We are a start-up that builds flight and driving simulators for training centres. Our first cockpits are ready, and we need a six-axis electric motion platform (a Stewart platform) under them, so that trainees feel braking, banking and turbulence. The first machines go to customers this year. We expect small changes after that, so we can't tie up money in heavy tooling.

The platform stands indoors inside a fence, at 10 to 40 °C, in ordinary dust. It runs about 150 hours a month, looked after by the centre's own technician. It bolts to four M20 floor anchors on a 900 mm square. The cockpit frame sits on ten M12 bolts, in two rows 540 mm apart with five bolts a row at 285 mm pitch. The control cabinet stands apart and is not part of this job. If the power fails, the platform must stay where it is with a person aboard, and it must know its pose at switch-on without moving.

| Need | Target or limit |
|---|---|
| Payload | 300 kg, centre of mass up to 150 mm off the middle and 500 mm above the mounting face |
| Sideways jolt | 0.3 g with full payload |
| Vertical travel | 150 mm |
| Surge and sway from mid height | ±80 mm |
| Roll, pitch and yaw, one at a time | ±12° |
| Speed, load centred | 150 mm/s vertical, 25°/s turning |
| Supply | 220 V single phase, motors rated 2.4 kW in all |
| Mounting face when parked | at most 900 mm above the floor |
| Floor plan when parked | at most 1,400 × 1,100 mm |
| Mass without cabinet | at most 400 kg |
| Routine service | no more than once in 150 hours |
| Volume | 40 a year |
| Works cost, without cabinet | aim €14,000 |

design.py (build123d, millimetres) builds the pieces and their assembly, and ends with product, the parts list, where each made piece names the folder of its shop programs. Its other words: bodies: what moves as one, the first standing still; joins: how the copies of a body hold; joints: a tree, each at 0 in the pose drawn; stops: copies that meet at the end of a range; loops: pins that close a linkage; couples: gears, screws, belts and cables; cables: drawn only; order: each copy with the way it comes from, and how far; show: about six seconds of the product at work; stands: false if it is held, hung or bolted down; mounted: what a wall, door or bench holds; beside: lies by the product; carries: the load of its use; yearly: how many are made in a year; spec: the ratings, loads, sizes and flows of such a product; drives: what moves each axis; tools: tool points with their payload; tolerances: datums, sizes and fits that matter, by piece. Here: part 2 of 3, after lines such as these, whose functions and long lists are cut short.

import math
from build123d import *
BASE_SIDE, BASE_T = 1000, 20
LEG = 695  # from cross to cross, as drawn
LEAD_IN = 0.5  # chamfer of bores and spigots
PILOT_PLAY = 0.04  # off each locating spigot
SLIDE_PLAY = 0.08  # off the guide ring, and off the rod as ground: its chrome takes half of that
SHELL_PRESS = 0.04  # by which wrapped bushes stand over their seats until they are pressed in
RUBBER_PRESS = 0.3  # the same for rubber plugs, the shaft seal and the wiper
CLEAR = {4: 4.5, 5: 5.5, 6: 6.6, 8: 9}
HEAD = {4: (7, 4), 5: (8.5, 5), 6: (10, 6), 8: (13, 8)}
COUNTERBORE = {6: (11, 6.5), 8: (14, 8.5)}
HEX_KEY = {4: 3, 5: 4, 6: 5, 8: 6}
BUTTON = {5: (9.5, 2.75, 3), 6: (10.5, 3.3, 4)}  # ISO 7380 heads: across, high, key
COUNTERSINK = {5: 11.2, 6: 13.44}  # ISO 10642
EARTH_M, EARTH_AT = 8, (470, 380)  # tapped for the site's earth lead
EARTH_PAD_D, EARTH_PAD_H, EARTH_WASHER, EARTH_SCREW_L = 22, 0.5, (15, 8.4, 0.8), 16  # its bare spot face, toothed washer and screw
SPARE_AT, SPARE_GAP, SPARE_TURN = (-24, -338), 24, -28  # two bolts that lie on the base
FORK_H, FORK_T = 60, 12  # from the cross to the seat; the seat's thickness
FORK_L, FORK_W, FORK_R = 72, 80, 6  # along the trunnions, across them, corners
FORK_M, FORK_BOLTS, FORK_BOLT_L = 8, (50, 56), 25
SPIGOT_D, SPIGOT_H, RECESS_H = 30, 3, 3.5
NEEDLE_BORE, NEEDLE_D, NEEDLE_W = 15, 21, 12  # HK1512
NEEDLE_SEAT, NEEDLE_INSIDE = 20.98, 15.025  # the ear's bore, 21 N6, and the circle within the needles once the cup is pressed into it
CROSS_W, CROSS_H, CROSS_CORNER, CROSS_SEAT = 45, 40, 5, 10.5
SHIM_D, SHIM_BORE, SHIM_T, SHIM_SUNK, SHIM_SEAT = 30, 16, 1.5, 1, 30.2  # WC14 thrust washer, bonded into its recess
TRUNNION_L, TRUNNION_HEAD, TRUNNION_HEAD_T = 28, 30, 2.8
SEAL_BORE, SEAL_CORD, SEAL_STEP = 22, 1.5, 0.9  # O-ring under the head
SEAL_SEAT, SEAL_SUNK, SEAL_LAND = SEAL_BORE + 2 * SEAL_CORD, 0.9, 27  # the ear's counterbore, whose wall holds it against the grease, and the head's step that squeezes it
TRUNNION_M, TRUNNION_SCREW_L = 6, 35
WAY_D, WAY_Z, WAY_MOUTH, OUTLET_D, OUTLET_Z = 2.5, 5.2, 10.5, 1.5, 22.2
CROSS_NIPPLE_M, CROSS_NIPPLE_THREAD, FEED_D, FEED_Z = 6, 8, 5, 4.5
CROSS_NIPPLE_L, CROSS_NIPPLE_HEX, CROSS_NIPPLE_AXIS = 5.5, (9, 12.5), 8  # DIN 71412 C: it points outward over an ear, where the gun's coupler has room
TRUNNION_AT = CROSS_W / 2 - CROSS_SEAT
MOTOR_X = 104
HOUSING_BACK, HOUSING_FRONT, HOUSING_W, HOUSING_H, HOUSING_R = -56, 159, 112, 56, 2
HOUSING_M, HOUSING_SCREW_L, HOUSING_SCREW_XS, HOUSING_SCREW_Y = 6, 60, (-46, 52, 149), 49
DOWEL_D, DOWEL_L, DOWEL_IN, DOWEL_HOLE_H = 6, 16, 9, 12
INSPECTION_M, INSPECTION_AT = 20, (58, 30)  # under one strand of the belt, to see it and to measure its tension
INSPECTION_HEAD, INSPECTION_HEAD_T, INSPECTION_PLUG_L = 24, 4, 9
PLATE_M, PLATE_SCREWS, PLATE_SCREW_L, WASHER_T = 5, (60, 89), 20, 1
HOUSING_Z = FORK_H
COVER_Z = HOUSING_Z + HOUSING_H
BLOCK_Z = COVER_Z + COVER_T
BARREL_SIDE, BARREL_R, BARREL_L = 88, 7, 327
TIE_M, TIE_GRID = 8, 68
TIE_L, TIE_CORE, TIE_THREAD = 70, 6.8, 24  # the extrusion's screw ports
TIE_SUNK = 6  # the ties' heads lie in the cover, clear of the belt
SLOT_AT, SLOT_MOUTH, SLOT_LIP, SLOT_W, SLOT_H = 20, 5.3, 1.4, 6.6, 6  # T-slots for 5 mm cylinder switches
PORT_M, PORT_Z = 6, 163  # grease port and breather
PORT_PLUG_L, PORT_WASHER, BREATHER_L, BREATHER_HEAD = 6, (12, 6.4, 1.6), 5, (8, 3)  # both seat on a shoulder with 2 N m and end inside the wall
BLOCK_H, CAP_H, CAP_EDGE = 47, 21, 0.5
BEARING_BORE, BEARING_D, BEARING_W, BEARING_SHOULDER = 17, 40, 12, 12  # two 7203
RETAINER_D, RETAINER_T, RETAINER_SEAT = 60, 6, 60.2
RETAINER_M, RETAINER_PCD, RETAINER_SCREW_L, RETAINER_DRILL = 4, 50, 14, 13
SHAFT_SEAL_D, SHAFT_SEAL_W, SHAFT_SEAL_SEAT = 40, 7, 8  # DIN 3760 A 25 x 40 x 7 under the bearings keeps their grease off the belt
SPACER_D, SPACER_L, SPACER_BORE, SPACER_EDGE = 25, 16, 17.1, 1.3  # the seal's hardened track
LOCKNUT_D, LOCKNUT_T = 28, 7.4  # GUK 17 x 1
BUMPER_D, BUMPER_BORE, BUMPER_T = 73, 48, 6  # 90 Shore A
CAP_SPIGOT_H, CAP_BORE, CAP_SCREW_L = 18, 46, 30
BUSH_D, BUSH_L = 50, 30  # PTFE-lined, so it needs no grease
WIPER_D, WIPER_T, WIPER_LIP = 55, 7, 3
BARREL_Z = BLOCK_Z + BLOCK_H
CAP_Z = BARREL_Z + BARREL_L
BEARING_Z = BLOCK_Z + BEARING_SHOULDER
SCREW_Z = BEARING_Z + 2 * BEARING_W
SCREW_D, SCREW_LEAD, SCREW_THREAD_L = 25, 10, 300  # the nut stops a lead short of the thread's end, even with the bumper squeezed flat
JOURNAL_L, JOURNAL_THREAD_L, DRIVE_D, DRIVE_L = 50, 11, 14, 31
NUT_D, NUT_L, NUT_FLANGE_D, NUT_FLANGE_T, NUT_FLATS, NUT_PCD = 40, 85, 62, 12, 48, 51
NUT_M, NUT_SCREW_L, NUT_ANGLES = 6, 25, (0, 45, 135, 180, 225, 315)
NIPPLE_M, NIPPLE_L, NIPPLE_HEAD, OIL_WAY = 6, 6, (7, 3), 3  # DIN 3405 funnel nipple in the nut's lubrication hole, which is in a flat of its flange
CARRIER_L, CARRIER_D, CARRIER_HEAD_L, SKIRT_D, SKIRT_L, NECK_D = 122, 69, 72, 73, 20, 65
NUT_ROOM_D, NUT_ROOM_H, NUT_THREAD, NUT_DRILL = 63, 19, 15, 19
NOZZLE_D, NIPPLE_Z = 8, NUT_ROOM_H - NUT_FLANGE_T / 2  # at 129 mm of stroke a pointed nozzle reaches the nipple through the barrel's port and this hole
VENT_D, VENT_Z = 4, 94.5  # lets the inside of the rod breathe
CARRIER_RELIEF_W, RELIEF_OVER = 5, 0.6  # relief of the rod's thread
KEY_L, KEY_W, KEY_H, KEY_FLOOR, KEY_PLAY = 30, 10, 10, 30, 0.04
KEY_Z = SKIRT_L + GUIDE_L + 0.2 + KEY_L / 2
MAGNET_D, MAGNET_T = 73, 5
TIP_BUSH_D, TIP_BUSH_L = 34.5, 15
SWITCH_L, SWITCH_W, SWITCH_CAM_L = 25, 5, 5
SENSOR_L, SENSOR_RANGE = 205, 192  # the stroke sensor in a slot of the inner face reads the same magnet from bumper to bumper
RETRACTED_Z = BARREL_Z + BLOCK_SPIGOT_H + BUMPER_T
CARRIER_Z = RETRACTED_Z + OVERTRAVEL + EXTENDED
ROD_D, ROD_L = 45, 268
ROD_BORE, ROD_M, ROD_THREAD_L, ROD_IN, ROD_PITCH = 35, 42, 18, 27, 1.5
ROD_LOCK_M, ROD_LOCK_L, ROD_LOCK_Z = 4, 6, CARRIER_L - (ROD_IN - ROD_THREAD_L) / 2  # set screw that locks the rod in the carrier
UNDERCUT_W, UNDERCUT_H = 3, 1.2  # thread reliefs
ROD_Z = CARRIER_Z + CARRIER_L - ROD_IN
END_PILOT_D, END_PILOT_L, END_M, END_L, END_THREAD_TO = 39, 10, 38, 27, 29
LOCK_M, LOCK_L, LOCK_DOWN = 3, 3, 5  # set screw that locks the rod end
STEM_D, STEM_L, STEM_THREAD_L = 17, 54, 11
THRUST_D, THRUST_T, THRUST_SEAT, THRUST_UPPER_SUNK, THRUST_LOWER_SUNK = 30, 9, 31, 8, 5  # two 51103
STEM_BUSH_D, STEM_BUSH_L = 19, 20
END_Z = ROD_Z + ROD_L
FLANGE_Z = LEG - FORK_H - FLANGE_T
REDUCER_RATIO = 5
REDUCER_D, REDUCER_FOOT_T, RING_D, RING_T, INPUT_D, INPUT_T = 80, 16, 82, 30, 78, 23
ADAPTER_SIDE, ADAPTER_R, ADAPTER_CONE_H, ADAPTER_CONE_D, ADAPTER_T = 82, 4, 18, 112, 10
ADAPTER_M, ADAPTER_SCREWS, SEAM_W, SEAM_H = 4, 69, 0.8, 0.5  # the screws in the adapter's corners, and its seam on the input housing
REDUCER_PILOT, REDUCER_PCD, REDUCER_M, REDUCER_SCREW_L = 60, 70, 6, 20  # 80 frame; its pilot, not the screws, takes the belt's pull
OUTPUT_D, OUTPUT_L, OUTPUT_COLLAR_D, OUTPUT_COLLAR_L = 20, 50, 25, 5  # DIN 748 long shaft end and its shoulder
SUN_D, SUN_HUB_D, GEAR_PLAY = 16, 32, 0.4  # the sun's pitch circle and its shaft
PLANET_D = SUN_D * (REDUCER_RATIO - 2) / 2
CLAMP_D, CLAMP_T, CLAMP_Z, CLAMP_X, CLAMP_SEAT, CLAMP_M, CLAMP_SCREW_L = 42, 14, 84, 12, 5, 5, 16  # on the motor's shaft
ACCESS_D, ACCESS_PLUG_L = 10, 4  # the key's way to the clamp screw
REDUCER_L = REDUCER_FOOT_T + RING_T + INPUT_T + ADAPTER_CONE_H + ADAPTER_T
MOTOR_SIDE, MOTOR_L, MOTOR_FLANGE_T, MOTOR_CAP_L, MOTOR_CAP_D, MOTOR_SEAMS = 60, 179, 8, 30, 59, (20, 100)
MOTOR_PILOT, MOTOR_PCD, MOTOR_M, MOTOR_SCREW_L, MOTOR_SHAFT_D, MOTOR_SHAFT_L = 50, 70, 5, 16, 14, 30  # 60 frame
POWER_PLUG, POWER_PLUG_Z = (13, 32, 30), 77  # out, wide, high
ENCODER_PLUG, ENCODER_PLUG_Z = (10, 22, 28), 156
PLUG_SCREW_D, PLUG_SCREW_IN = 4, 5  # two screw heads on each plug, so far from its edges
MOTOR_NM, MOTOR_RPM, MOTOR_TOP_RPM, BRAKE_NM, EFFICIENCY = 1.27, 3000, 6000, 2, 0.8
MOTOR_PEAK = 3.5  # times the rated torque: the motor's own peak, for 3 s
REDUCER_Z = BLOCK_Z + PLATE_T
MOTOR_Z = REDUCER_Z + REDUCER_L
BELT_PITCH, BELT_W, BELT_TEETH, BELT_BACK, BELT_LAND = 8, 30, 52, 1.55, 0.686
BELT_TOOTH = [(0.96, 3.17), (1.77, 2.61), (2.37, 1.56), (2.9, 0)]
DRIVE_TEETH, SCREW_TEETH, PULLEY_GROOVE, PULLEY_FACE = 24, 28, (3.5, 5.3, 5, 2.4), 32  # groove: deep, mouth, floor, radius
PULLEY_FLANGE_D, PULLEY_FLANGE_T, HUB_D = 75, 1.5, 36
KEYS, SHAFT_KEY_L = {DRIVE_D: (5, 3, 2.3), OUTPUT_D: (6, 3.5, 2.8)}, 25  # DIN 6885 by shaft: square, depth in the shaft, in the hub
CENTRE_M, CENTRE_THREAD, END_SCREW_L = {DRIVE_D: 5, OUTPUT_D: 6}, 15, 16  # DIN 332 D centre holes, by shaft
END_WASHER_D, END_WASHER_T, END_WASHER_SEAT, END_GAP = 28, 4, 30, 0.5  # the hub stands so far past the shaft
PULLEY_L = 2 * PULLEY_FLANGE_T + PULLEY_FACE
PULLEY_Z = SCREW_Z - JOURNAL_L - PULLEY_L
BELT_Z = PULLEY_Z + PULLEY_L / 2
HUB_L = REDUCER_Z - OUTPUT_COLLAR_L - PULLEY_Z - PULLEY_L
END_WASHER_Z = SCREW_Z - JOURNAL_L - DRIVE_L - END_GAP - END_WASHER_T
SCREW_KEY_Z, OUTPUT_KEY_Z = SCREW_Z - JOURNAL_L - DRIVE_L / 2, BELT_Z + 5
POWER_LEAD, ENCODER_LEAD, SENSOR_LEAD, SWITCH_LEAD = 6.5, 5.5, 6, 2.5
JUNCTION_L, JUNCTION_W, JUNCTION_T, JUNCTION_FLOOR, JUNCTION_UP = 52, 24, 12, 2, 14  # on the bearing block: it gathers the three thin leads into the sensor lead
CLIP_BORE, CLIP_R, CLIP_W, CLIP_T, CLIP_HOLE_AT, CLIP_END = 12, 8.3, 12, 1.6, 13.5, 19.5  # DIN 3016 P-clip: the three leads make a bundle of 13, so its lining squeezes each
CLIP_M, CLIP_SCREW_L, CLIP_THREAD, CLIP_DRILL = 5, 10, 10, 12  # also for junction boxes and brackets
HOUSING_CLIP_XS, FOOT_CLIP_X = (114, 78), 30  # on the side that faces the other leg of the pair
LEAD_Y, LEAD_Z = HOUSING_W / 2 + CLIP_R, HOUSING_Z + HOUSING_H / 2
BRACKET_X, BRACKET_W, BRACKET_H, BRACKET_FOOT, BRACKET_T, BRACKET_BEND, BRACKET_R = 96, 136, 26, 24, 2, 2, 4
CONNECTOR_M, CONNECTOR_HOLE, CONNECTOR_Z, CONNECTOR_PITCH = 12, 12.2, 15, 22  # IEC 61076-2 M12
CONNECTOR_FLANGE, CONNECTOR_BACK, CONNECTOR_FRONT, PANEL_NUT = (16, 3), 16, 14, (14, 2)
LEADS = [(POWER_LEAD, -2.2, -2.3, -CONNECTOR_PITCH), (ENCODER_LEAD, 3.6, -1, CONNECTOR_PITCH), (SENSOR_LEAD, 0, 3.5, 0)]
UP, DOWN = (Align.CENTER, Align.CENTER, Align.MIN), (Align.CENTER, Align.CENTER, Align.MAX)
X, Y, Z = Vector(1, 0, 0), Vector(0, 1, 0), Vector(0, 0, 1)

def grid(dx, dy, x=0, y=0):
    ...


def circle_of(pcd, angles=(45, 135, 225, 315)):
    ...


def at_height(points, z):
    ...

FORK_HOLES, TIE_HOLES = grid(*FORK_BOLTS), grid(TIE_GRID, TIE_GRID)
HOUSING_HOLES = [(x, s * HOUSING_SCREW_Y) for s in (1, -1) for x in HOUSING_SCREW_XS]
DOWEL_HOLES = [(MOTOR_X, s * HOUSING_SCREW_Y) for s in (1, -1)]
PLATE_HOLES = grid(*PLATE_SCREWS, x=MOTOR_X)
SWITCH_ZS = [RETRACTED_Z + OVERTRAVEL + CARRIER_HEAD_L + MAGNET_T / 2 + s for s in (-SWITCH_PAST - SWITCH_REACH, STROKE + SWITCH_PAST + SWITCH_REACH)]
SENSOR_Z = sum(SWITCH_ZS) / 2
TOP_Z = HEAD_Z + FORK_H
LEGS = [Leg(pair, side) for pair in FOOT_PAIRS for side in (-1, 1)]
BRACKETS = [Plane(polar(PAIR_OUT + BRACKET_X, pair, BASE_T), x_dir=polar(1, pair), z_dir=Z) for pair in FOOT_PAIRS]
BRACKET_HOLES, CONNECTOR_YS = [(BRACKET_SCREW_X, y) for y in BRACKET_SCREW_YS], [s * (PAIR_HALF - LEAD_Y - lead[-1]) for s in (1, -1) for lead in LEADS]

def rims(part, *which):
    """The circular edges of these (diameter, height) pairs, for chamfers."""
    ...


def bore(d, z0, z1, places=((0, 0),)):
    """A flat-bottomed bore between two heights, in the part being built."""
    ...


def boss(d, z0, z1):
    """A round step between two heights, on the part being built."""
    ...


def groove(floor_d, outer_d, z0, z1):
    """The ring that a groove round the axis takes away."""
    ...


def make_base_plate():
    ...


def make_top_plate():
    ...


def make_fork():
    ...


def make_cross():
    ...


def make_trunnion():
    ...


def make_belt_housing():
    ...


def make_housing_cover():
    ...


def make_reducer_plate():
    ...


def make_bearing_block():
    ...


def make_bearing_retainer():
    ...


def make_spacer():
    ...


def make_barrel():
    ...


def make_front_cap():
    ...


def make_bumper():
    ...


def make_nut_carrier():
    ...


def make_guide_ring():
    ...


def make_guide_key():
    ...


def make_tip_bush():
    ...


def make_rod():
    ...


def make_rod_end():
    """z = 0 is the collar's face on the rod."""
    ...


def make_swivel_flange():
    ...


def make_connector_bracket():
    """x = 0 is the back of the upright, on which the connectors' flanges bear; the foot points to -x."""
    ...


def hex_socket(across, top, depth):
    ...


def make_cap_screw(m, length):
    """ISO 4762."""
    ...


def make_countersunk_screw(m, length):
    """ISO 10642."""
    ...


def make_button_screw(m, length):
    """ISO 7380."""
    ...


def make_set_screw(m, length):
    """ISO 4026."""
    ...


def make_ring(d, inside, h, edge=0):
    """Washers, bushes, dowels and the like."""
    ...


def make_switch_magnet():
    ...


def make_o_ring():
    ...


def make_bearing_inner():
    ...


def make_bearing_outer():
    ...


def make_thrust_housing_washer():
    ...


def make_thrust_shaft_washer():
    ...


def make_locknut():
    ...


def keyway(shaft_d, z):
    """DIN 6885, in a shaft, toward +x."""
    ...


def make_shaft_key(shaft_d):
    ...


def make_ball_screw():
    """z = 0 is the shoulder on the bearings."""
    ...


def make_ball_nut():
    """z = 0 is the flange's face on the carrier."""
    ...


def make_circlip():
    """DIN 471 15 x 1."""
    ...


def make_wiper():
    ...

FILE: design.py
def make_shaft_seal():
    """z = 0 is its closed side; the sprung lip faces the grease above."""
    r, out, w = SPACER_D / 2, (SHAFT_SEAL_D + RUBBER_PRESS) / 2, SHAFT_SEAL_W
    with BuildPart() as seal:
        with BuildSketch(Plane.XZ):
            Polygon((r + 1.5, 0), (out - 0.5, 0), (out, 0.7), (out, w - 0.7), (out - 0.5, w), (out - 2, w), (out - 2, 2), (r + 2.2, 2), (r + 2.5, w - 0.4), (r + 1.4, w - 0.4), (r - 0.3, w - 2), align=None)
        revolve(axis=Axis.Z)
    return seal.part


def make_slot_sensor(length):
    """Limit switch and stroke sensor; x = 0 is the floor of the slot. It drops in through the slot's mouth, and a quarter turn of its cam clamps it under the lips."""
    with BuildPart() as sensor:
        Box(SLOT_H, SWITCH_W, length, align=(Align.MAX, Align.CENTER, Align.CENTER))
        with BuildSketch(Plane.XY.offset(length / 2)):
            RectangleRounded(SLOT_H - SLOT_LIP, SLOT_W - 0.1, 0.7, align=(Align.MAX, Align.CENTER))
        extrude(amount=-SWITCH_CAM_L)
    return sensor.part


def pitch_radius(teeth):
    return teeth * BELT_PITCH / (2 * math.pi)


def make_pulley(teeth, shaft_d, hub_l=0, flanged=False):
    """z = 0 is its lower end; the upper end bears on the shaft's shoulder. One of a pair has no flanges, so that the endless belt slides onto it."""
    deep, mouth, floor, radius = PULLEY_GROOVE
    key, _, over = KEYS[shaft_d]
    rim = pitch_radius(teeth) - BELT_LAND
    with BuildSketch() as gap:
        Polygon((0.3, mouth / 2), (-deep, floor / 2), (-deep, -floor / 2), (0.3, -mouth / 2), align=None)
        fillet(gap.vertices().sort_by(Axis.X)[:2], radius)
    with BuildPart() as pulley:
        with BuildSketch():
            Circle(rim)
            with PolarLocations(rim, teeth):
                add(gap.sketch, mode=Mode.SUBTRACT)
        extrude(amount=PULLEY_L)
        if hub_l:
            boss(HUB_D, PULLEY_L, PULLEY_L + hub_l)
        if flanged:
            boss(PULLEY_FLANGE_D, 0, PULLEY_FLANGE_T)
            boss(PULLEY_FLANGE_D, PULLEY_L - PULLEY_FLANGE_T, PULLEY_L)
        bore(shaft_d, 0, PULLEY_L + hub_l)
        bore(END_WASHER_SEAT, 0, END_WASHER_Z + END_WASHER_T - PULLEY_Z)
        Box(shaft_d / 2 + over, key, PULLEY_L + hub_l, align=(Align.MIN, Align.CENTER, Align.MIN), mode=Mode.SUBTRACT)
    return pulley.part


def make_end_washer(m):
    """z = 0 is its countersunk face."""
    with BuildPart() as washer:
        boss(END_WASHER_D, -END_WASHER_T, 0)
        CounterSinkHole(CLEAR[m] / 2, COUNTERSINK[m] / 2, counter_sink_angle=90)
    return washer.part


def make_belt():
    large, small = pitch_radius(SCREW_TEETH), pitch_radius(DRIVE_TEETH)
    lean = math.asin((large - small) / MOTOR_X)
    wrap, run = large * (math.pi / 2 + lean), MOTOR_X * math.cos(lean)
    lap = wrap + run + small * (math.pi / 2 - lean)

    def on_belt(s, h):
        """s along the loop, either way from behind the screw's pulley; h outside the pitch line."""
        side, s = math.copysign(1, math.sin(math.pi * s / lap)), abs((s + lap) % (2 * lap) - lap)
        share = min(max(s - wrap, 0) / run, 1)
        turn = min(s, wrap) / large + max(s - wrap - run, 0) / small
        r = large + (small - large) * share + h
        return MOTOR_X * share - r * math.cos(turn), side * r * math.sin(turn)

    tooth = [(-u, depth) for u, depth in BELT_TOOTH[::-1]] + BELT_TOOTH
    inside = [on_belt(2 * lap * k / BELT_TEETH + u, -BELT_LAND - depth) for k in range(BELT_TEETH) for u, depth in tooth]
    behind, a, b, ahead, c, d = (on_belt(s, BELT_BACK) for s in (0, wrap, wrap + run, lap, -wrap - run, -wrap))
    with BuildPart() as belt:
        with BuildSketch():
            with BuildLine():
                ThreePointArc(d, behind, a)
                Line(a, b)
                ThreePointArc(b, ahead, c)
                Line(c, d)
            make_face()
            Polygon(*inside[::-1], align=None, mode=Mode.SUBTRACT)
        extrude(amount=BELT_W / 2, both=True)
    return belt.part


# The reducer's five parts share one origin, the middle of its mounting face; its teeth are not drawn.
GEARS_Z, INPUT_Z = REDUCER_FOOT_T + 11, REDUCER_FOOT_T + RING_T


def make_reducer_output_housing():
    with BuildPart() as housing:
        boss(REDUCER_D, 0, REDUCER_FOOT_T)
        boss(REDUCER_PILOT - PILOT_PLAY, -SPIGOT_H, 0)
        chamfer(rims(housing, (REDUCER_D, 0), (REDUCER_PILOT - PILOT_PLAY, -SPIGOT_H)), LEAD_IN)
        bore(OUTPUT_COLLAR_D + 0.06, -SPIGOT_H, REDUCER_FOOT_T)
        bore(REDUCER_M, 0, REDUCER_FOOT_T, circle_of(REDUCER_PCD))
    return housing.part


def make_reducer_ring_gear():
    with BuildPart() as ring:
        boss(RING_D, REDUCER_FOOT_T, INPUT_Z)
        chamfer(ring.edges().filter_by(GeomType.CIRCLE), LEAD_IN)
        bore(SUN_D + 2 * PLANET_D, REDUCER_FOOT_T, INPUT_Z)
    return ring.part


def make_reducer_input_housing():
    cone, (head_d, head_h), corners = INPUT_Z + INPUT_T, HEAD[ADAPTER_M], grid(ADAPTER_SCREWS, ADAPTER_SCREWS)
    seam = groove(INPUT_D - 2 * SEAM_H, INPUT_D, cone - SEAM_W, cone)
    sockets = [Pos(x, y) * hex_socket(HEX_KEY[ADAPTER_M], REDUCER_L, 0.55 * head_h) for x, y in corners]
    with BuildPart() as housing:
        boss(INPUT_D, INPUT_Z, cone)
        with Locations((0, 0, cone)):
            Cone(INPUT_D / 2, ADAPTER_CONE_D / 2, ADAPTER_CONE_H, align=UP)
        boss(ADAPTER_CONE_D, cone + ADAPTER_CONE_H, REDUCER_L)
        with BuildSketch():
            RectangleRounded(ADAPTER_SIDE, ADAPTER_SIDE, ADAPTER_R)
        extrude(amount=REDUCER_L, mode=Mode.INTERSECT)
        bore(head_d + 1, REDUCER_L - head_h, REDUCER_L, corners)
        with Locations(*at_height(corners, REDUCER_L)):
            Cylinder(head_d / 2, head_h, align=DOWN)
        add([seam, *sockets], mode=Mode.SUBTRACT)
        bore(SUN_HUB_D + 0.06, INPUT_Z, cone)
        bore(MOTOR_PILOT, cone - 6, REDUCER_L)
        bore(MOTOR_M, REDUCER_L - 12, REDUCER_L, circle_of(MOTOR_PCD))
        with Locations((CLAMP_X, 0, CLAMP_Z)):
            Cylinder(ACCESS_D / 2, ADAPTER_SIDE, rotation=(-90, 0, 0), align=UP, mode=Mode.SUBTRACT)
    return housing.part


def make_reducer_output_shaft():
    way = keyway(OUTPUT_D, OUTPUT_KEY_Z - REDUCER_Z)
    end = -OUTPUT_COLLAR_L - OUTPUT_L
    with BuildPart() as shaft:
        boss(OUTPUT_D, end, -OUTPUT_COLLAR_L)
        boss(OUTPUT_COLLAR_D, -OUTPUT_COLLAR_L, REDUCER_FOOT_T + 0.1)
        boss(SUN_D + 2 * PLANET_D - 4, REDUCER_FOOT_T + 0.1, GEARS_Z)  # planet carrier
        with Locations((0, 0, GEARS_Z)), PolarLocations((SUN_D + PLANET_D) / 2, 3):
            Cylinder((PLANET_D - GEAR_PLAY) / 2, INPUT_Z - GEARS_Z - 2, align=UP)
        chamfer(rims(shaft, (OUTPUT_D, end)), LEAD_IN)
        add(way, mode=Mode.SUBTRACT)
        bore(CENTRE_M[OUTPUT_D], end, end + CENTRE_THREAD)
    return shaft.part


def make_reducer_sun():
    with BuildPart() as sun:
        boss(SUN_D, GEARS_Z + 0.1, INPUT_Z)
        boss(SUN_HUB_D, INPUT_Z, CLAMP_Z)
        boss(CLAMP_D, CLAMP_Z - CLAMP_T / 2, CLAMP_Z + CLAMP_T / 2)
        bore(MOTOR_SHAFT_D, REDUCER_L - MOTOR_SHAFT_L - 1, REDUCER_L)
        with Locations((0, 0, REDUCER_L - MOTOR_SHAFT_L - 1)):  # slit
            Box(CLAMP_D, 1.5, MOTOR_SHAFT_L, align=(Align.MIN, Align.CENTER, Align.MIN), mode=Mode.SUBTRACT)
        with Locations(Plane((CLAMP_X, 0, CLAMP_Z), z_dir=Y)):
            Cylinder(CLAMP_M / 2, CLAMP_D, mode=Mode.SUBTRACT)
            Cylinder(CLEAR[CLAMP_M] / 2, CLAMP_D, align=UP, mode=Mode.SUBTRACT)
        with Locations(Plane((CLAMP_X, CLAMP_SEAT, CLAMP_Z), z_dir=Y)):
            Cylinder(HEAD[CLAMP_M][0] / 2 + 0.25, CLAMP_D, align=UP, mode=Mode.SUBTRACT)
    return sun.part


ROTOR_D, ROTOR_FROM, ROTOR_TO = 30, 22, 92
BRAKE_DISC, ENCODER_DISC = (44, 118, 124), (36, 160, 162)  # across, from, to


def make_motor():
    """z = 0 is the flange's face."""
    body = MOTOR_L - MOTOR_CAP_L
    seams = [Pos(0, 0, z) * (Box(2 * MOTOR_SIDE, 2 * MOTOR_SIDE, SEAM_W) - Box(MOTOR_SIDE - 2 * SEAM_H, MOTOR_SIDE - 2 * SEAM_H, SEAM_W)) for z in MOTOR_SEAMS]
    with BuildPart() as motor:
        with BuildSketch():
            RectangleRounded(MOTOR_SIDE, MOTOR_SIDE, 3)
        extrude(amount=MOTOR_FLANGE_T)
        with BuildSketch(Plane.XY.offset(MOTOR_FLANGE_T)) as frame:  # the corners are hollowed for the screws
            Rectangle(MOTOR_SIDE, MOTOR_SIDE)
            chamfer(frame.vertices(), 14)
            with Locations(*circle_of(MOTOR_PCD)):
                Circle(5.5, mode=Mode.SUBTRACT)
        extrude(amount=body - MOTOR_FLANGE_T)
        boss(MOTOR_CAP_D, body, MOTOR_L)  # encoder cap
        fillet(rims(motor, (MOTOR_CAP_D, MOTOR_L)), 2)
        boss(MOTOR_PILOT - PILOT_PLAY, -SPIGOT_H, 0)
        bore(CLEAR[MOTOR_M], 0, MOTOR_FLANGE_T, circle_of(MOTOR_PCD))
        add(seams, mode=Mode.SUBTRACT)
        for (_, wide, high), z in ((POWER_PLUG, POWER_PLUG_Z), (ENCODER_PLUG, ENCODER_PLUG_Z)):  # keyed sockets
            with Locations((MOTOR_SIDE / 2, 0, z)):
                Box(10, wide - 4, high - 4, align=(Align.MAX, Align.CENTER, Align.CENTER))
                Box(10, wide - 8, high - 12)
        bore(MOTOR_SHAFT_D + 0.06, -SPIGOT_H, ENCODER_DISC[2])
        for d, z0, z1 in ((ROTOR_D, ROTOR_FROM, ROTOR_TO), BRAKE_DISC, ENCODER_DISC):
            bore(d + 1, z0 - 0.1, z1 + 0.1)
    return motor.part


def make_motor_rotor():
    with BuildPart() as rotor:
        boss(MOTOR_SHAFT_D, -MOTOR_SHAFT_L, ENCODER_DISC[2])
        for d, z0, z1 in ((ROTOR_D, ROTOR_FROM, ROTOR_TO), BRAKE_DISC, ENCODER_DISC):
            boss(d, z0, z1)
        chamfer(rims(rotor, (MOTOR_SHAFT_D, -MOTOR_SHAFT_L)), LEAD_IN)
    return rotor.part


def make_motor_plug(size, lead):
    """x = 0 lies on the motor; the lead leaves downward."""
    out, wide, high = size
    with BuildPart() as plug:
        Box(out, wide, high, align=(Align.MIN, Align.CENTER, Align.CENTER))
        chamfer(plug.faces().sort_by(Axis.X)[-1].edges(), 1.5)
        Box(10, wide - 8, high - 12, mode=Mode.SUBTRACT)
        with Locations((out / 2, 0, -high / 2)):
            Cylinder(lead / 2 + 1, 4, align=DOWN)
        with Locations(*[Plane((out, s * (wide / 2 - PLUG_SCREW_IN), -s * (high / 2 - PLUG_SCREW_IN)), z_dir=X) for s in (1, -1)]):
            Cylinder(PLUG_SCREW_D / 2 + 0.5, 1.5, align=DOWN, mode=Mode.SUBTRACT)
            Cylinder(PLUG_SCREW_D / 2, 1.5, align=DOWN)
            Box(PLUG_SCREW_D + 0.5, 0.6, 0.7, align=DOWN, mode=Mode.SUBTRACT)
    return plug.part


def make_hex_fitting(m, length, head, passage=0):
    """Breather and grease nipple; z = 0 is the shoulder."""
    across, high = head
    with BuildPart() as fitting:
        with BuildSketch():
            RegularPolygon(across / 2, 6, major_radius=False)
        extrude(amount=high)
        boss(m, -length, 0)
        chamfer(rims(fitting, (m, -length)), 0.5)
        if passage:  # its ball valve is left out
            with Locations((0, 0, high)):
                CounterSinkHole(passage / 2, across / 2 - 1, counter_sink_angle=90)
    return fitting.part


def make_cross_nipple():
    """DIN 71412 C; z = 0 is the shoulder, and the head points to +x. Its ball valve is left out"""
    across, high = CROSS_NIPPLE_HEX
    with BuildPart() as nipple:
        with BuildSketch():
            RegularPolygon(across / 2, 6, major_radius=False, rotation=30)
        extrude(amount=high)
        boss(CROSS_NIPPLE_M, -CROSS_NIPPLE_L, 0)
        chamfer(rims(nipple, (CROSS_NIPPLE_M, -CROSS_NIPPLE_L)), 0.6)
        with BuildSketch(Plane((across / 2, 0, CROSS_NIPPLE_AXIS))):
            Polygon((0, 0), (7.5, 0), (7.5, 1.6), (4.9, 3.25), (3.8, 3.25), (2.8, 2.45), (0, 2.45), align=None)
        revolve(axis=Axis((0, 0, CROSS_NIPPLE_AXIS), X))
        bore(WAY_D, -CROSS_NIPPLE_L, CROSS_NIPPLE_AXIS + WAY_D / 2)
        with Locations((0, 0, CROSS_NIPPLE_AXIS)):
            Cylinder(OUTLET_D / 2, 2 * across, rotation=(0, 90, 0), align=UP, mode=Mode.SUBTRACT)
    return nipple.part


def make_inspection_plug():
    socket = hex_socket(8, INSPECTION_HEAD_T, 5)
    with BuildPart() as plug:
        boss(INSPECTION_M, -INSPECTION_PLUG_L, 0)
        boss(INSPECTION_HEAD, 0, INSPECTION_HEAD_T)
        chamfer(rims(plug, (INSPECTION_M, -INSPECTION_PLUG_L), (INSPECTION_HEAD, INSPECTION_HEAD_T)), 2 * LEAD_IN)
        add(socket, mode=Mode.SUBTRACT)
    return plug.part


def make_lead_clip():
    """z = 0 is the face that it sits on; the leads run along x. Band and lining are drawn as one"""
    with BuildPart() as clip:
        with BuildSketch(Plane.YZ):
            Rectangle(CLIP_END, CLIP_T, align=(Align.MIN, Align.MIN))
            with Locations((0, CLIP_R)):
                Circle(CLIP_R)
                Circle(CLIP_BORE / 2, mode=Mode.SUBTRACT)
        extrude(amount=CLIP_W / 2, both=True)
        fillet(clip.edges().filter_by(Axis.Z).group_by(Axis.Y)[-1], 0.4 * CLIP_W)
        bore(CLEAR[CLIP_M], 0, CLIP_T, [(0, CLIP_HOLE_AT)])
    return clip.part


def make_junction_box():
    """z = 0 is the face that it sits on; its terminals lie to either side of the screw. Lid and seals are drawn as one with it"""
    with BuildPart() as box:
        with BuildSketch():
            RectangleRounded(JUNCTION_L, JUNCTION_W, 2)
        extrude(amount=JUNCTION_T)
        chamfer(box.edges().group_by(Axis.Z)[-1], 1)
        bore(CLEAR[CLIP_M], 0, JUNCTION_FLOOR)
        bore(BUTTON[CLIP_M][0] + 1, JUNCTION_FLOOR, JUNCTION_T)
    return box.part


def make_connector():
    """Moulded onto its lead, which enters from below; z = 0 is the flange's face on the bracket."""
    flange_d, flange_t = CONNECTOR_FLANGE
    with BuildPart() as plug:
        with Locations((0, 0, -flange_t)):
            Cone(flange_d / 4, flange_d / 2 - 1, CONNECTOR_BACK - flange_t, align=DOWN)
        boss(flange_d, -flange_t, 0)
        boss(CONNECTOR_M, 0, CONNECTOR_FRONT)
        bore(0.7 * CONNECTOR_M, CONNECTOR_FRONT - 9, CONNECTOR_FRONT)
        with Locations((0, 0.35 * CONNECTOR_M, CONNECTOR_FRONT)):  # coding key
            Box(1.5, 2, 9, align=DOWN)
    return plug.part


def make_panel_nut():
    across, high = PANEL_NUT
    with BuildPart() as nut:
        with BuildSketch():
            RegularPolygon(across / 2, 6, major_radius=False)
            Circle(CONNECTOR_M / 2, mode=Mode.SUBTRACT)
        extrude(amount=high)
    return nut.part


# ================================================================ where the copies sit
FLIP = Rot(180, 0, 0)
FORKS = [fork for g in LEGS for fork in g.forks]
EARS = [Plane(fork.origin, x_dir=fork.z_dir, z_dir=fork.x_dir * s) for fork in FORKS for s in (1, -1)]
SPARE_TILT = math.degrees(math.atan((HEAD[FORK_M][0] - FORK_M) / 2 / (FORK_BOLT_L - 0.5)))
SPARE_Z = BASE_T + HEAD[FORK_M][0] / 2 * math.cos(math.radians(SPARE_TILT))


def on_legs(*places):
    return [g.barrel.location * place for g in LEGS for place in places]


def on_swivels(*places):
    return [g.high_yoke.location * Pos(0, 0, -LEG) * place for g in LEGS for place in places]


def on_ears(out):
    return [ear.location * Pos(0, 0, out) for ear in EARS]


def spots(points, z, turn=Rot(0, 0, 0), x=0):
    return [Pos(x + px, py, z) * turn for px, py in points]


def facing(origin, way, x_dir=Z):
    return Plane(origin, x_dir=x_dir, z_dir=way).location


def on_brackets(out, *leads):
    return [g.foot.location * facing((BRACKET_X + out, g.twin * (LEAD_Y + lead[-1]), CONNECTOR_Z - FORK_H), X, Y) for g in LEGS for lead in leads]


def copies(piece, places):
    return [place * piece for place in places]


THRUST_PLACES = Pos(0, 0, FLANGE_Z - THRUST_T), Pos(0, 0, END_Z - END_L + THRUST_LOWER_SUNK) * FLIP
BEARING_PLACES = Pos(0, 0, BEARING_Z), Pos(0, 0, SCREW_Z) * FLIP
SCREW_END, DRIVE_END = (Pos(x, 0, END_WASHER_Z) * FLIP for x in (0, MOTOR_X))
CROSSES = [cross.location for g in LEGS for cross in (g.low_cross, g.high_cross)]
JUNCTIONS = [g.barrel.location * facing((0, g.twin * BARREL_SIDE / 2, BLOCK_Z + JUNCTION_UP), Y * g.twin, X) for g in LEGS]
LEAD_CLIPS = [place for g in LEGS for place in (*(g.barrel.location * facing((x, g.twin * HOUSING_W / 2, LEAD_Z), Y * g.twin, X * g.twin) for x in HOUSING_CLIP_XS),
                                                g.foot.location * facing((FOOT_CLIP_X, g.twin * LEAD_Y, -FORK_H), Z, X * g.twin))]
REDUCER, MOTOR = Pos(MOTOR_X, 0, REDUCER_Z), Pos(MOTOR_X, 0, MOTOR_Z)

if __name__ == "__main__":
    fork_bolt, locknut, clip_screw = make_cap_screw(FORK_M, FORK_BOLT_L), make_locknut(), make_button_screw(CLIP_M, CLIP_SCREW_L)
    assembly = Compound(children=[
        Location() * make_base_plate(),  # Base plate-1
        Location((0, 0, TOP_Z)) * make_top_plate(),  # Top plate-1
        *copies(make_fork(), [fork.location for fork in FORKS]),  # Fork
        *copies(fork_bolt, [fork.location * place for fork in FORKS for place in spots(FORK_HOLES, FORK_T - FORK_H)]),  # Fork bolt
        *copies(make_cross(), CROSSES),  # Cross
        *copies(make_cross_nipple(), [cross * Pos(0, 0, CROSS_H / 2) for cross in CROSSES]),  # Cross nipple
        *copies(make_ring(SHIM_D, SHIM_BORE, SHIM_T), on_ears(CROSS_W / 2 - SHIM_SUNK)),  # Thrust washer
        *copies(make_ring(NEEDLE_D, NEEDLE_INSIDE, NEEDLE_W, 0.5), on_ears(FORK_L / 2 - LEAD_IN - NEEDLE_W)),  # Needle bearing
        *copies(make_trunnion(), on_ears(TRUNNION_AT)),  # Trunnion
        *copies(make_o_ring(), on_ears((FORK_L / 2 - SEAL_SUNK + TRUNNION_AT + TRUNNION_L - TRUNNION_HEAD_T - SEAL_STEP) / 2)),  # Trunnion seal
        *copies(make_countersunk_screw(TRUNNION_M, TRUNNION_SCREW_L), on_ears(TRUNNION_AT + TRUNNION_L)),  # Trunnion screw
        *copies(make_belt_housing(), on_legs(Pos(0, 0, HOUSING_Z))),  # Belt housing
        *copies(make_housing_cover(), on_legs(Pos(0, 0, COVER_Z))),  # Housing cover
        *copies(make_cap_screw(HOUSING_M, HOUSING_SCREW_L), on_legs(*spots(HOUSING_HOLES, HOUSING_Z + COUNTERBORE[HOUSING_M][1], FLIP))),  # Housing screw
        *copies(make_ring(DOWEL_D, 0, DOWEL_L, 0.6), on_legs(*spots(DOWEL_HOLES, COVER_Z - DOWEL_IN))),  # Dowel
        *copies(make_bearing_block(), on_legs(Pos(0, 0, BLOCK_Z))),  # Bearing block
        *copies(make_bearing_outer(), on_legs(*BEARING_PLACES)),  # Screw bearing outer ring
        *copies(make_bearing_inner(), on_legs(*BEARING_PLACES)),  # Screw bearing inner ring
        *copies(make_bearing_retainer(), on_legs(Pos(0, 0, SCREW_Z))),  # Bearing retainer
        *copies(make_cap_screw(RETAINER_M, RETAINER_SCREW_L), on_legs(*spots(circle_of(RETAINER_PCD), SCREW_Z + RETAINER_T))),  # Retainer screw
        *copies(make_shaft_seal(), on_legs(Pos(0, 0, BLOCK_Z - SPIGOT_H + SHAFT_SEAL_SEAT - SHAFT_SEAL_W))),  # Shaft seal
        *copies(make_spacer(), on_legs(Pos(0, 0, BEARING_Z - SPACER_L))),  # Spacer

        *copies(locknut, on_legs(Pos(0, 0, BEARING_Z - SPACER_L) * FLIP)),  # Screw locknut
        *copies(make_ball_screw(), on_legs(Pos(0, 0, SCREW_Z))),  # Ball screw
        *copies(make_ball_nut(), on_legs(Pos(0, 0, CARRIER_Z + NUT_ROOM_H))),  # Ball nut
        *copies(make_cap_screw(NUT_M, NUT_SCREW_L), on_legs(*spots(circle_of(NUT_PCD, NUT_ANGLES), CARRIER_Z + NUT_ROOM_H - NUT_FLANGE_T, FLIP))),  # Ball nut screw
        *copies(make_hex_fitting(NIPPLE_M, NIPPLE_L, NIPPLE_HEAD, OIL_WAY / 2), on_legs(facing((0, NUT_FLATS / 2, CARRIER_Z + NIPPLE_Z), Y))),  # Grease nipple
        *copies(make_nut_carrier(), on_legs(Pos(0, 0, CARRIER_Z))),  # Nut carrier
        *copies(make_guide_ring(), on_legs(Pos(0, 0, CARRIER_Z + SKIRT_L))),  # Guide ring
        *copies(make_guide_key(), on_legs(*[facing((s * KEY_FLOOR, 0, CARRIER_Z + KEY_Z), X * s) for s in (1, -1)])),  # Guide key
        *copies(make_switch_magnet(), on_legs(Pos(0, 0, CARRIER_Z + CARRIER_HEAD_L))),  # Switch magnet
        *copies(make_tip_bush(), on_legs(Pos(0, 0, SCREW_Z + SCREW_THREAD_L))),  # Tip bush
        *copies(make_circlip(), on_legs(Pos(0, 0, SCREW_Z + SCREW_THREAD_L + TIP_BUSH_L + 0.05))),  # Circlip
        *copies(make_bumper(), on_legs(Pos(0, 0, RETRACTED_Z - BUMPER_T), Pos(0, 0, CAP_Z - CAP_SPIGOT_H - BUMPER_T))),  # Bumper
        *copies(make_barrel(), on_legs(Pos(0, 0, BARREL_Z))),  # Barrel
        *copies(make_cap_screw(TIE_M, TIE_L), on_legs(*spots(TIE_HOLES, COVER_Z + TIE_SUNK, FLIP))),  # Tie screw
        *copies(make_slot_sensor(SWITCH_L), [g.barrel.location * Pos(x, g.twin * (BARREL_SIDE / 2 - SLOT_H), z) * Rot(0, 0, -90 * g.twin) for g in LEGS for x, z in zip((SLOT_AT, -SLOT_AT), SWITCH_ZS)]),  # Limit switch
        *copies(make_slot_sensor(SENSOR_L), [g.barrel.location * Pos(SLOT_H - BARREL_SIDE / 2, g.twin * SLOT_AT, SENSOR_Z) for g in LEGS]),  # Stroke sensor
        *copies(make_junction_box(), JUNCTIONS),  # Junction box
        *copies(clip_screw, [box * Pos(0, 0, JUNCTION_FLOOR) for box in JUNCTIONS]),  # Junction screw
        *copies(make_ring(*PORT_WASHER), on_legs(facing((0, BARREL_SIDE / 2, BARREL_Z + PORT_Z), Y))),  # Grease plug washer
        *copies(make_button_screw(PORT_M, PORT_PLUG_L), on_legs(facing((0, BARREL_SIDE / 2 + PORT_WASHER[2], BARREL_Z + PORT_Z), Y))),  # Grease plug
        *copies(make_hex_fitting(PORT_M, BREATHER_L, BREATHER_HEAD), on_legs(facing((0, -BARREL_SIDE / 2, BARREL_Z + PORT_Z), -Y))),  # Breather
        *copies(make_front_cap(), on_legs(Pos(0, 0, CAP_Z))),  # Front cap
        *copies(make_cap_screw(TIE_M, CAP_SCREW_L), on_legs(*spots(TIE_HOLES, CAP_Z + CAP_H - COUNTERBORE[TIE_M][1]))),  # Cap screw
        *copies(make_ring(BUSH_D + SHELL_PRESS, ROD_D, BUSH_L, LEAD_IN), on_legs(Pos(0, 0, CAP_Z - CAP_SPIGOT_H))),  # Rod bush
        *copies(make_wiper(), on_legs(Pos(0, 0, CAP_Z + CAP_H - WIPER_T))),  # Wiper
        *copies(make_rod(), on_legs(Pos(0, 0, ROD_Z))),  # Rod
        *copies(make_rod_end(), on_legs(Pos(0, 0, END_Z))),  # Rod end
        *copies(make_set_screw(LOCK_M, LOCK_L), on_legs(facing((0, (END_PILOT_D - PILOT_PLAY) / 2 + LOCK_L, END_Z - LOCK_DOWN), Y))),  # Rod end set screw
        *copies(make_set_screw(ROD_LOCK_M, ROD_LOCK_L), on_legs(facing((0, (ROD_D - SLIDE_PLAY) / 2 + ROD_LOCK_L, CARRIER_Z + ROD_LOCK_Z), Y))),  # Carrier set screw
        *copies(make_ring(STEM_BUSH_D + SHELL_PRESS, STEM_D, STEM_BUSH_L, 0.3), on_legs(Pos(0, 0, END_Z - STEM_BUSH_L + 1))),  # Swivel bush
        *copies(make_thrust_housing_washer(), on_legs(*THRUST_PLACES)),  # Swivel bearing housing washer
        *copies(make_thrust_shaft_washer(), on_swivels(*THRUST_PLACES)),  # Swivel bearing shaft washer
        *copies(make_swivel_flange(), on_swivels(Pos(0, 0, FLANGE_Z))),  # Swivel flange
        *copies(locknut, on_swivels(THRUST_PLACES[1] * Pos(0, 0, THRUST_T))),  # Swivel locknut
        *copies(make_reducer_plate(), on_legs(Pos(MOTOR_X, 0, BLOCK_Z))),  # Reducer plate
        *copies(make_ring(10, 5.3, WASHER_T), on_legs(*spots(PLATE_HOLES, REDUCER_Z))),  # Plate washer
        *copies(make_cap_screw(PLATE_M, PLATE_SCREW_L), on_legs(*spots(PLATE_HOLES, REDUCER_Z + WASHER_T))),  # Plate screw
        *copies(make_countersunk_screw(REDUCER_M, REDUCER_SCREW_L), on_legs(*spots(circle_of(REDUCER_PCD), BLOCK_Z, FLIP, MOTOR_X))),  # Reducer screw
        *copies(make_reducer_output_housing(), on_legs(REDUCER)),  # Reducer output housing
        *copies(make_reducer_ring_gear(), on_legs(REDUCER)),  # Reducer ring gear
        *copies(make_reducer_input_housing(), on_legs(REDUCER)),  # Reducer input housing
        *copies(make_reducer_output_shaft(), on_legs(REDUCER)),  # Reducer output shaft
        *copies(make_reducer_sun(), on_legs(REDUCER)),  # Reducer sun
        *copies(make_cap_screw(CLAMP_M, CLAMP_SCREW_L), on_legs(REDUCER * facing((CLAMP_X, CLAMP_SEAT, CLAMP_Z), Y))),  # Clamp screw
        *copies(make_ring(ACCESS_D + RUBBER_PRESS, 0, ACCESS_PLUG_L, LEAD_IN), on_legs(REDUCER * facing((CLAMP_X, ADAPTER_SIDE / 2, CLAMP_Z), -Y))),  # Blanking plug
        *copies(make_motor(), on_legs(MOTOR)),  # Servo motor
        *copies(make_motor_rotor(), on_legs(MOTOR)),  # Servo motor rotor
        *copies(make_cap_screw(MOTOR_M, MOTOR_SCREW_L), on_legs(*spots(circle_of(MOTOR_PCD), MOTOR_Z + MOTOR_FLANGE_T, x=MOTOR_X))),  # Motor screw
        *copies(make_motor_plug(POWER_PLUG, POWER_LEAD), on_legs(MOTOR * Pos(MOTOR_SIDE / 2, 0, POWER_PLUG_Z))),  # Power plug
        *copies(make_motor_plug(ENCODER_PLUG, ENCODER_LEAD), on_legs(MOTOR * Pos(MOTOR_SIDE / 2, 0, ENCODER_PLUG_Z))),  # Encoder plug
        *copies(make_pulley(SCREW_TEETH, DRIVE_D, flanged=True), on_legs(Pos(0, 0, PULLEY_Z))),  # Screw pulley
        *copies(make_pulley(DRIVE_TEETH, OUTPUT_D, HUB_L), on_legs(Pos(MOTOR_X, 0, PULLEY_Z))),  # Drive pulley
        *copies(make_end_washer(CENTRE_M[DRIVE_D]), on_legs(SCREW_END)),  # Screw pulley washer
        *copies(make_end_washer(CENTRE_M[OUTPUT_D]), on_legs(DRIVE_END)),  # Drive pulley washer
        *copies(make_countersunk_screw(CENTRE_M[DRIVE_D], END_SCREW_L), on_legs(SCREW_END)),  # Screw pulley screw
        *copies(make_countersunk_screw(CENTRE_M[OUTPUT_D], END_SCREW_L), on_legs(DRIVE_END)),  # Drive pulley screw
        *copies(make_shaft_key(DRIVE_D), on_legs(facing((DRIVE_D / 2 - KEYS[DRIVE_D][1], 0, SCREW_KEY_Z), X))),  # Screw key
        *copies(make_shaft_key(OUTPUT_D), on_legs(facing((MOTOR_X + OUTPUT_D / 2 - KEYS[OUTPUT_D][1], 0, OUTPUT_KEY_Z), X))),  # Drive key
        *copies(make_belt(), on_legs(Pos(0, 0, BELT_Z))),  # Belt
        *copies(make_inspection_plug(), on_legs(Pos(*INSPECTION_AT, HOUSING_Z) * FLIP)),  # Inspection plug
        *copies(make_lead_clip(), LEAD_CLIPS),  # Lead clip
        *copies(clip_screw, [clip * Pos(0, CLIP_HOLE_AT, CLIP_T) for clip in LEAD_CLIPS]),  # Clip screw
        *copies(make_connector_bracket(), [bracket.location for bracket in BRACKETS]),  # Connector bracket
        *copies(clip_screw, [bracket.location * place for bracket in BRACKETS for place in spots(BRACKET_HOLES, BRACKET_T)]),  # Bracket screw
        *copies(make_connector(), on_brackets(0, LEADS[0])),  # Power connector
        *copies(make_connector(), on_brackets(0, LEADS[1])),  # Encoder connector
        *copies(make_connector(), on_brackets(0, LEADS[2])),  # Switch connector
        *copies(make_panel_nut(), on_brackets(BRACKET_T, *LEADS)),  # Connector nut
        Location((*EARTH_AT, BASE_T - EARTH_PAD_H)) * make_ring(*EARTH_WASHER),  # Earth washer-1
        Location((*EARTH_AT, BASE_T - EARTH_PAD_H + EARTH_WASHER[2])) * make_cap_screw(EARTH_M, EARTH_SCREW_L),  # Earth screw-1
        *copies(fork_bolt, [Pos(*SPARE_AT, SPARE_Z) * Rot(0, 0, SPARE_TURN) * Pos(-12, s * SPARE_GAP / 2, 0) * Rot(0, SPARE_TILT - 90, 0) for s in (1, -1)]),  # Spare bolt
    ])


# ================================================================ product
def xyz(v):
    return [round(c, 6) for c in v]


def thread(d, pitch, start, end, male=False):
    return {"male": male, "d": d, "pitch": pitch, "from": list(start), "to": list(end)}


def axial(d, pitch, z0, z1, male=False, places=((0, 0),)):
    return [thread(d, pitch, (x, y, z0), (x, y, z1), male) for x, y in places]


def made(name, material, finish, **more):
    return {name: {"folder": name.lower().replace(" ", "_"), "material": material, "finish": finish, **more}}


def bought(name, sold_as, material, finish, grams, **more):
    return {name: {"bought": sold_as, "material": material, "finish": finish, "grams": grams, **more}}


def standard(name, sold_as, finish="blackened steel"):
    return {name: {"bought": sold_as, "finish": finish}}


ALUMINIUM, BLACK = "aluminium 6061-T6", "#17181a anodised"
MOTOR_NAME = f"AC servo motor 60 frame, 220 V 400 W, {MOTOR_NM} N m at {MOTOR_RPM} rpm, {MOTOR_PEAK * MOTOR_NM:.1f} N m at peak, {MOTOR_TOP_RPM} rpm at most, with 24 V holding brake of {BRAKE_NM} N m and 23 bit multi-turn absolute encoder that needs no battery"
REDUCER_NAME = f"planetary reducer 80 frame, {REDUCER_RATIO}:1, 40 N m, keyed shaft {OUTPUT_D} x {OUTPUT_L} with tapped centre hole"
SCREW_NAME = f"ball screw and nut {SCREW_D} x {SCREW_LEAD}, thread {SCREW_THREAD_L} long, 29 kN"
BEARING_NAME, THRUST_NAME = "angular contact ball bearing 7203, 17 x 40 x 12, matched for preload back to back", "single-direction axial ball bearing 51103, greased"
PULLEY_NAME = f"timing pulley HTD 8M, {BELT_W} mm belt, keyway, counterbored"
CONNECTOR_NAME, CONNECTOR_THREAD = "M12 panel connector moulded on its lead, male, rear mount, IP67", axial(CONNECTOR_M, 1, 0, CONNECTOR_FRONT, True)
LOCKNUT = dict(sold_as="self-locking bearing locknut GUK M17 x 1 with nylon ring", material="steel", finish="bright steel", grams=17, threads=axial(BEARING_BORE, 1, 0, LOCKNUT_T))

PIECES = {
    **made("Base plate", "mild steel S235", "#16181c paint"),
    **made("Top plate", ALUMINIUM, "#26282c paint"),
    **made("Fork", "cast steel", "blackened steel"),
    **made("Cross", "steel C45", "blackened steel"),
    **made("Trunnion", "case-hardening steel 16MnCr5", "blackened steel"),
    **made("Belt housing", ALUMINIUM, BLACK),
    **made("Housing cover", ALUMINIUM, BLACK),
    **made("Reducer plate", ALUMINIUM, BLACK),
    **made("Bearing block", ALUMINIUM, BLACK),
    **made("Bearing retainer", "free-cutting steel 11SMnPb30", "blackened steel"),
    **made("Spacer", "steel C45", "bright steel"),
    **made("Barrel", "aluminium 6063-T6", "aluminium"),
    **made("Front cap", ALUMINIUM, BLACK),
    **made("Bumper", "rubber NBR", "black rubber"),
    **made("Nut carrier", ALUMINIUM, "aluminium", threads=axial(ROD_M, ROD_PITCH, VENT_Z + CARRIER_RELIEF_W / 2, CARRIER_L - ROD_IN + ROD_THREAD_L)),
    **made("Guide ring", "acetal (POM)", "white plastic"),
    **made("Guide key", "phosphor bronze", "bronze"),
    **made("Tip bush", "acetal (POM)", "white plastic"),
    **made("Rod", "steel C45", "chrome", threads=axial(ROD_M, ROD_PITCH, 0, ROD_THREAD_L - UNDERCUT_W, True) + axial(END_M, ROD_PITCH, ROD_L - END_THREAD_TO, ROD_L - END_PILOT_L)),
    **made("Rod end", "steel C45", "blackened steel", threads=axial(END_M, ROD_PITCH, -END_L, -END_PILOT_L - UNDERCUT_W, True)),
    **made("Connector bracket", "mild steel S235", "#16181c paint"),
    **made("Swivel flange", "steel C45", "bright steel", threads=axial(STEM_D, 1, -STEM_L, STEM_THREAD_L - STEM_L, True)),
    **bought("Servo motor", MOTOR_NAME, "aluminium", "black paint", 1350),
    **bought("Servo motor rotor", MOTOR_NAME, "steel", "bright steel", 400),
    **bought("Power plug", "servo motor plug, 3 phases, earth and brake, 250 V 10 A", "PA6-GF30 V0", "black plastic", 15),
    **bought("Encoder plug", "servo encoder plug, 7 pins", "PA6-GF30 V0", "black plastic", 9),
    **bought("Reducer output housing", REDUCER_NAME, "aluminium", BLACK, 260, threads=axial(REDUCER_M, 1, 0, REDUCER_FOOT_T, places=circle_of(REDUCER_PCD))),
    **bought("Reducer ring gear", REDUCER_NAME, "steel", "#cfc8b8 steel", 540),
    **bought("Reducer input housing", REDUCER_NAME, "aluminium", BLACK, 560, threads=axial(MOTOR_M, 0.8, REDUCER_L - 12, REDUCER_L, places=circle_of(MOTOR_PCD))),
    **bought("Reducer output shaft", REDUCER_NAME, "steel", "bright steel", 515, threads=axial(CENTRE_M[OUTPUT_D], 1, -OUTPUT_COLLAR_L - OUTPUT_L, CENTRE_THREAD - OUTPUT_COLLAR_L - OUTPUT_L)),
    **bought("Reducer sun", REDUCER_NAME, "steel", "bright steel", 360, threads=[thread(CLAMP_M, 0.8, (CLAMP_X, -0.75, CLAMP_Z), (CLAMP_X, -17, CLAMP_Z))]),
    **bought("Screw pulley", f"{PULLEY_NAME}, {SCREW_TEETH} teeth, bore {DRIVE_D}, two flanges", "steel C45", "blackened steel", 900),
    **bought("Drive pulley", f"{PULLEY_NAME}, {DRIVE_TEETH} teeth, bore {OUTPUT_D}, no flanges", "steel C45", "blackened steel", 670),
    **bought("Screw pulley washer", f"countersunk shaft end washer {END_WASHER_D} x {END_WASHER_T} for M{CENTRE_M[DRIVE_D]}", "steel", "blackened steel", 18),
    **bought("Drive pulley washer", f"countersunk shaft end washer {END_WASHER_D} x {END_WASHER_T} for M{CENTRE_M[OUTPUT_D]}", "steel", "blackened steel", 17),
    **bought("Belt", f"timing belt HTD 8M, {BELT_W} wide, endless, {BELT_TEETH * BELT_PITCH} long, {BELT_TEETH} teeth, working pull 1200 N", "rubber", "black rubber", 60),
    **bought("Screw key", "parallel key DIN6885 A 5 x 5 x 25, steel C45", "steel C45", "bright steel", 4.7),
    **bought("Drive key", "parallel key DIN6885 A 6 x 6 x 25, steel C45", "steel C45", "bright steel", 6.7),
    **bought("Ball screw", SCREW_NAME, "bearing steel", "bright steel", 1150, threads=axial(SCREW_D, SCREW_LEAD, 0, SCREW_THREAD_L, True) + axial(BEARING_BORE, 1, -JOURNAL_L, JOURNAL_THREAD_L - JOURNAL_L, True)
             + axial(CENTRE_M[DRIVE_D], 0.8, -JOURNAL_L - DRIVE_L, CENTRE_THREAD - JOURNAL_L - DRIVE_L)),
    **bought("Ball nut", SCREW_NAME, "bearing steel", "grey steel", 600, threads=axial(SCREW_D, SCREW_LEAD, -NUT_FLANGE_T, NUT_L - NUT_FLANGE_T)
             + [thread(NIPPLE_M, 1, (0, NUT_FLATS / 2, -NUT_FLANGE_T / 2), (0, NUT_FLATS / 2 - NIPPLE_L - 2, -NUT_FLANGE_T / 2))]),
    **bought("Grease nipple", "funnel grease nipple DIN 3405 A M6", "steel", "zinc steel", 2, threads=axial(NIPPLE_M, 1, -NIPPLE_L, 0, True)),
    **bought("Cross nipple", "grease nipple M6, DIN 71412 C, 90 degrees", "zinc steel", "zinc steel", 8.3, threads=axial(CROSS_NIPPLE_M, 1, -CROSS_NIPPLE_L, 0, True)),
    **bought("Screw bearing outer ring", BEARING_NAME, "bearing steel", "bright steel", 45),
    **bought("Screw bearing inner ring", BEARING_NAME, "bearing steel", "bright steel", 20),
    **bought("Swivel bearing housing washer", THRUST_NAME, "bearing steel", "bright steel", 16),
    **bought("Swivel bearing shaft washer", THRUST_NAME, "bearing steel", "bright steel", 10),
    **bought("Swivel bush", "wrapped composite bush 17 x 19 x 20", "mild steel strip with sintered bronze and PTFE lining", "tin-plated steel", 8.5),
    **bought("Rod bush", f"wrapped composite bush {ROD_D} x {BUSH_D} x {BUSH_L}, dry-running", "mild steel strip with sintered bronze and PTFE lining", "tin-plated steel", 85),
    **bought("Shaft seal", f"rotary shaft seal {SPACER_D} x {SHAFT_SEAL_D} x {SHAFT_SEAL_W}, type A, nbr", "rubber NBR", "black rubber", 11.8),
    **bought("Screw locknut", **LOCKNUT),
    **bought("Swivel locknut", **LOCKNUT),
    **bought("Circlip", "shaft circlip DIN 471 15 x 1, groove 14.3 x 1.1", "spring steel", "blackened steel", 0.7),
    **bought("Needle bearing", f"drawn cup needle bearing HK1512, {NEEDLE_BORE} x {NEEDLE_D} x {NEEDLE_W}, packed with lithium EP2 grease for oscillating bearings", "bearing steel", "bright steel", 11),
    **bought("Thrust washer", "composite thrust washer WC14, 16 x 30 x 1.5", "mild steel strip with sintered bronze and PTFE lining", "grey steel", 5.5),
    **bought("Wiper", "metal-cased rod wiper 45 x 55 x 7/10, NBR", "rubber NBR", "black rubber", 12),  # case and lip are drawn as one
    **bought("Switch magnet", f"bonded ferrite ring magnet {MAGNET_D} x {NECK_D} x {MAGNET_T}", "ferrite", "dark grey plastic", 16),
    **bought("Limit switch", "magnetic cylinder switch for a T-slot, 5 wide, 24 V 100 mA, normally closed, drop-in, with clamp screw", "PA6", "black plastic", 3),
    **bought("Stroke sensor", f"absolute magnetic position sensor for a T-slot, {SENSOR_RANGE} range, within 0.3, 24 V, 4 to 20 mA, drop-in, with clamp screw", "PA6", "black plastic", 14),
    **bought("Junction box", "sealed junction box for three sensors, 8 terminals, 30 V 2 A, IP67", "PA6", "black plastic", 16),
    **bought("Breather", "sintered bronze breather M6 with hexagon head", "sintered bronze", "dark grey steel", 2, threads=axial(PORT_M, 1, -BREATHER_L, 0, True)),
    **bought("Blanking plug", "rubber blanking plug for a 10 hole", "rubber", "black rubber", 0.4),
    **bought("Inspection plug", "blanking screw plug M20 x 1.5, nylon", "PA6", "black plastic", 4.5, threads=axial(INSPECTION_M, 1.5, -INSPECTION_PLUG_L, 0, True)),
    **bought("Lead clip", f"rubber-lined steel cable clip DIN 3016 for a {CLIP_BORE} mm bundle, black, M{CLIP_M}", "steel", "black rubber", 7.2),
    **bought("Power connector", f"{CONNECTOR_NAME}, M-coded, 5 pins and earth, 630 V 8 A", "brass", "dark grey steel", 16, threads=CONNECTOR_THREAD),
    **bought("Encoder connector", f"{CONNECTOR_NAME}, A-coded, 8 pins, screened, 30 V 2 A", "brass", "dark grey steel", 14, threads=CONNECTOR_THREAD),
    **bought("Switch connector", f"{CONNECTOR_NAME}, A-coded, 12 pins, screened, 30 V 1.5 A", "brass", "dark grey steel", 14, threads=CONNECTOR_THREAD),
    **bought("Connector nut", "thin panel nut M12x1, hexagon 14, 2 thick, brass", "brass", "dark grey steel", 1.1, threads=axial(CONNECTOR_M, 1, 0, PANEL_NUT[1])),
    **bought("Earth washer", "toothed lock washer DIN 6797 A 8.4", "spring steel", "zinc steel", 0.6),
    **standard("Trunnion seal", f"ORING {SEAL_BORE}x{SEAL_CORD}", "black rubber"),
    **standard("Fork bolt", f"ISO4762 M{FORK_M}x{FORK_BOLT_L}"),
    **standard("Spare bolt", f"ISO4762 M{FORK_M}x{FORK_BOLT_L}"),
    **standard("Trunnion screw", f"ISO10642 M{TRUNNION_M}x{TRUNNION_SCREW_L}"),
    **standard("Housing screw", f"ISO4762 M{HOUSING_M}x{HOUSING_SCREW_L}"),
    **standard("Retainer screw", f"ISO4762 M{RETAINER_M}x{RETAINER_SCREW_L}"),
    **standard("Ball nut screw", f"ISO4762 M{NUT_M}x{NUT_SCREW_L}"),
    **standard("Tie screw", f"ISO4762 M{TIE_M}x{TIE_L}"),
    **standard("Cap screw", f"ISO4762 M{TIE_M}x{CAP_SCREW_L}"),
    **standard("Plate screw", f"ISO4762 M{PLATE_M}x{PLATE_SCREW_L}"),
    **standard("Plate washer", f"ISO7089 M{PLATE_M}", "zinc steel"),
    **standard("Reducer screw", f"ISO10642 M{REDUCER_M}x{REDUCER_SCREW_L}"),
    **standard("Motor screw", f"ISO4762 M{MOTOR_M}x{MOTOR_SCREW_L}"),
    **standard("Clamp screw", f"ISO4762 M{CLAMP_M}x{CLAMP_SCREW_L}"),
    **standard("Screw pulley screw", f"ISO10642 M{CENTRE_M[DRIVE_D]}x{END_SCREW_L}"),
    **standard("Drive pulley screw", f"ISO10642 M{CENTRE_M[OUTPUT_D]}x{END_SCREW_L}"),
    **standard("Rod end set screw", f"ISO4026 M{LOCK_M}x{LOCK_L}"),
    **standard("Carrier set screw", f"ISO4026 M{ROD_LOCK_M}x{ROD_LOCK_L}"),
    **standard("Grease plug", f"ISO7380 M{PORT_M}x{PORT_PLUG_L}"),
    **standard("Grease plug washer", f"NYLON M{PORT_M}", "black plastic"),
    **standard("Clip screw", f"ISO7380 M{CLIP_M}x{CLIP_SCREW_L}"),
    **standard("Junction screw", f"ISO7380 M{CLIP_M}x{CLIP_SCREW_L}"),
    **standard("Bracket screw", f"ISO7380 M{CLIP_M}x{CLIP_SCREW_L}"),
    **standard("Earth screw", f"ISO4762 M{EARTH_M}x{EARTH_SCREW_L}", "zinc steel"),
    **standard("Dowel", f"ISO2338 {DOWEL_D}x{DOWEL_L}", "bright steel"),
}

PER_LEG = {
    **dict.fromkeys(("Cross", "Cross nipple", "Dowel", "Screw bearing outer ring", "Screw bearing inner ring", "Guide key", "Bumper", "Limit switch", "Swivel bearing housing washer", "Swivel bearing shaft washer"), 2),
    **dict.fromkeys(("Lead clip", "Clip screw", "Connector nut"), 3),
    **dict.fromkeys(("Fork", "Retainer screw", "Tie screw", "Cap screw", "Plate washer", "Plate screw", "Reducer screw", "Motor screw"), 4),
    **dict.fromkeys(("Housing screw", "Ball nut screw"), 6),
    **dict.fromkeys(("Thrust washer", "Needle bearing", "Trunnion", "Trunnion seal", "Trunnion screw"), 8),
    "Fork bolt": 16,
}
LEG_RATIO = REDUCER_RATIO * SCREW_TEETH / DRIVE_TEETH
LEG_NEWTONS = round(MOTOR_NM * LEG_RATIO * EFFICIENCY * 2 * math.pi * 1000 / SCREW_LEAD, -1)
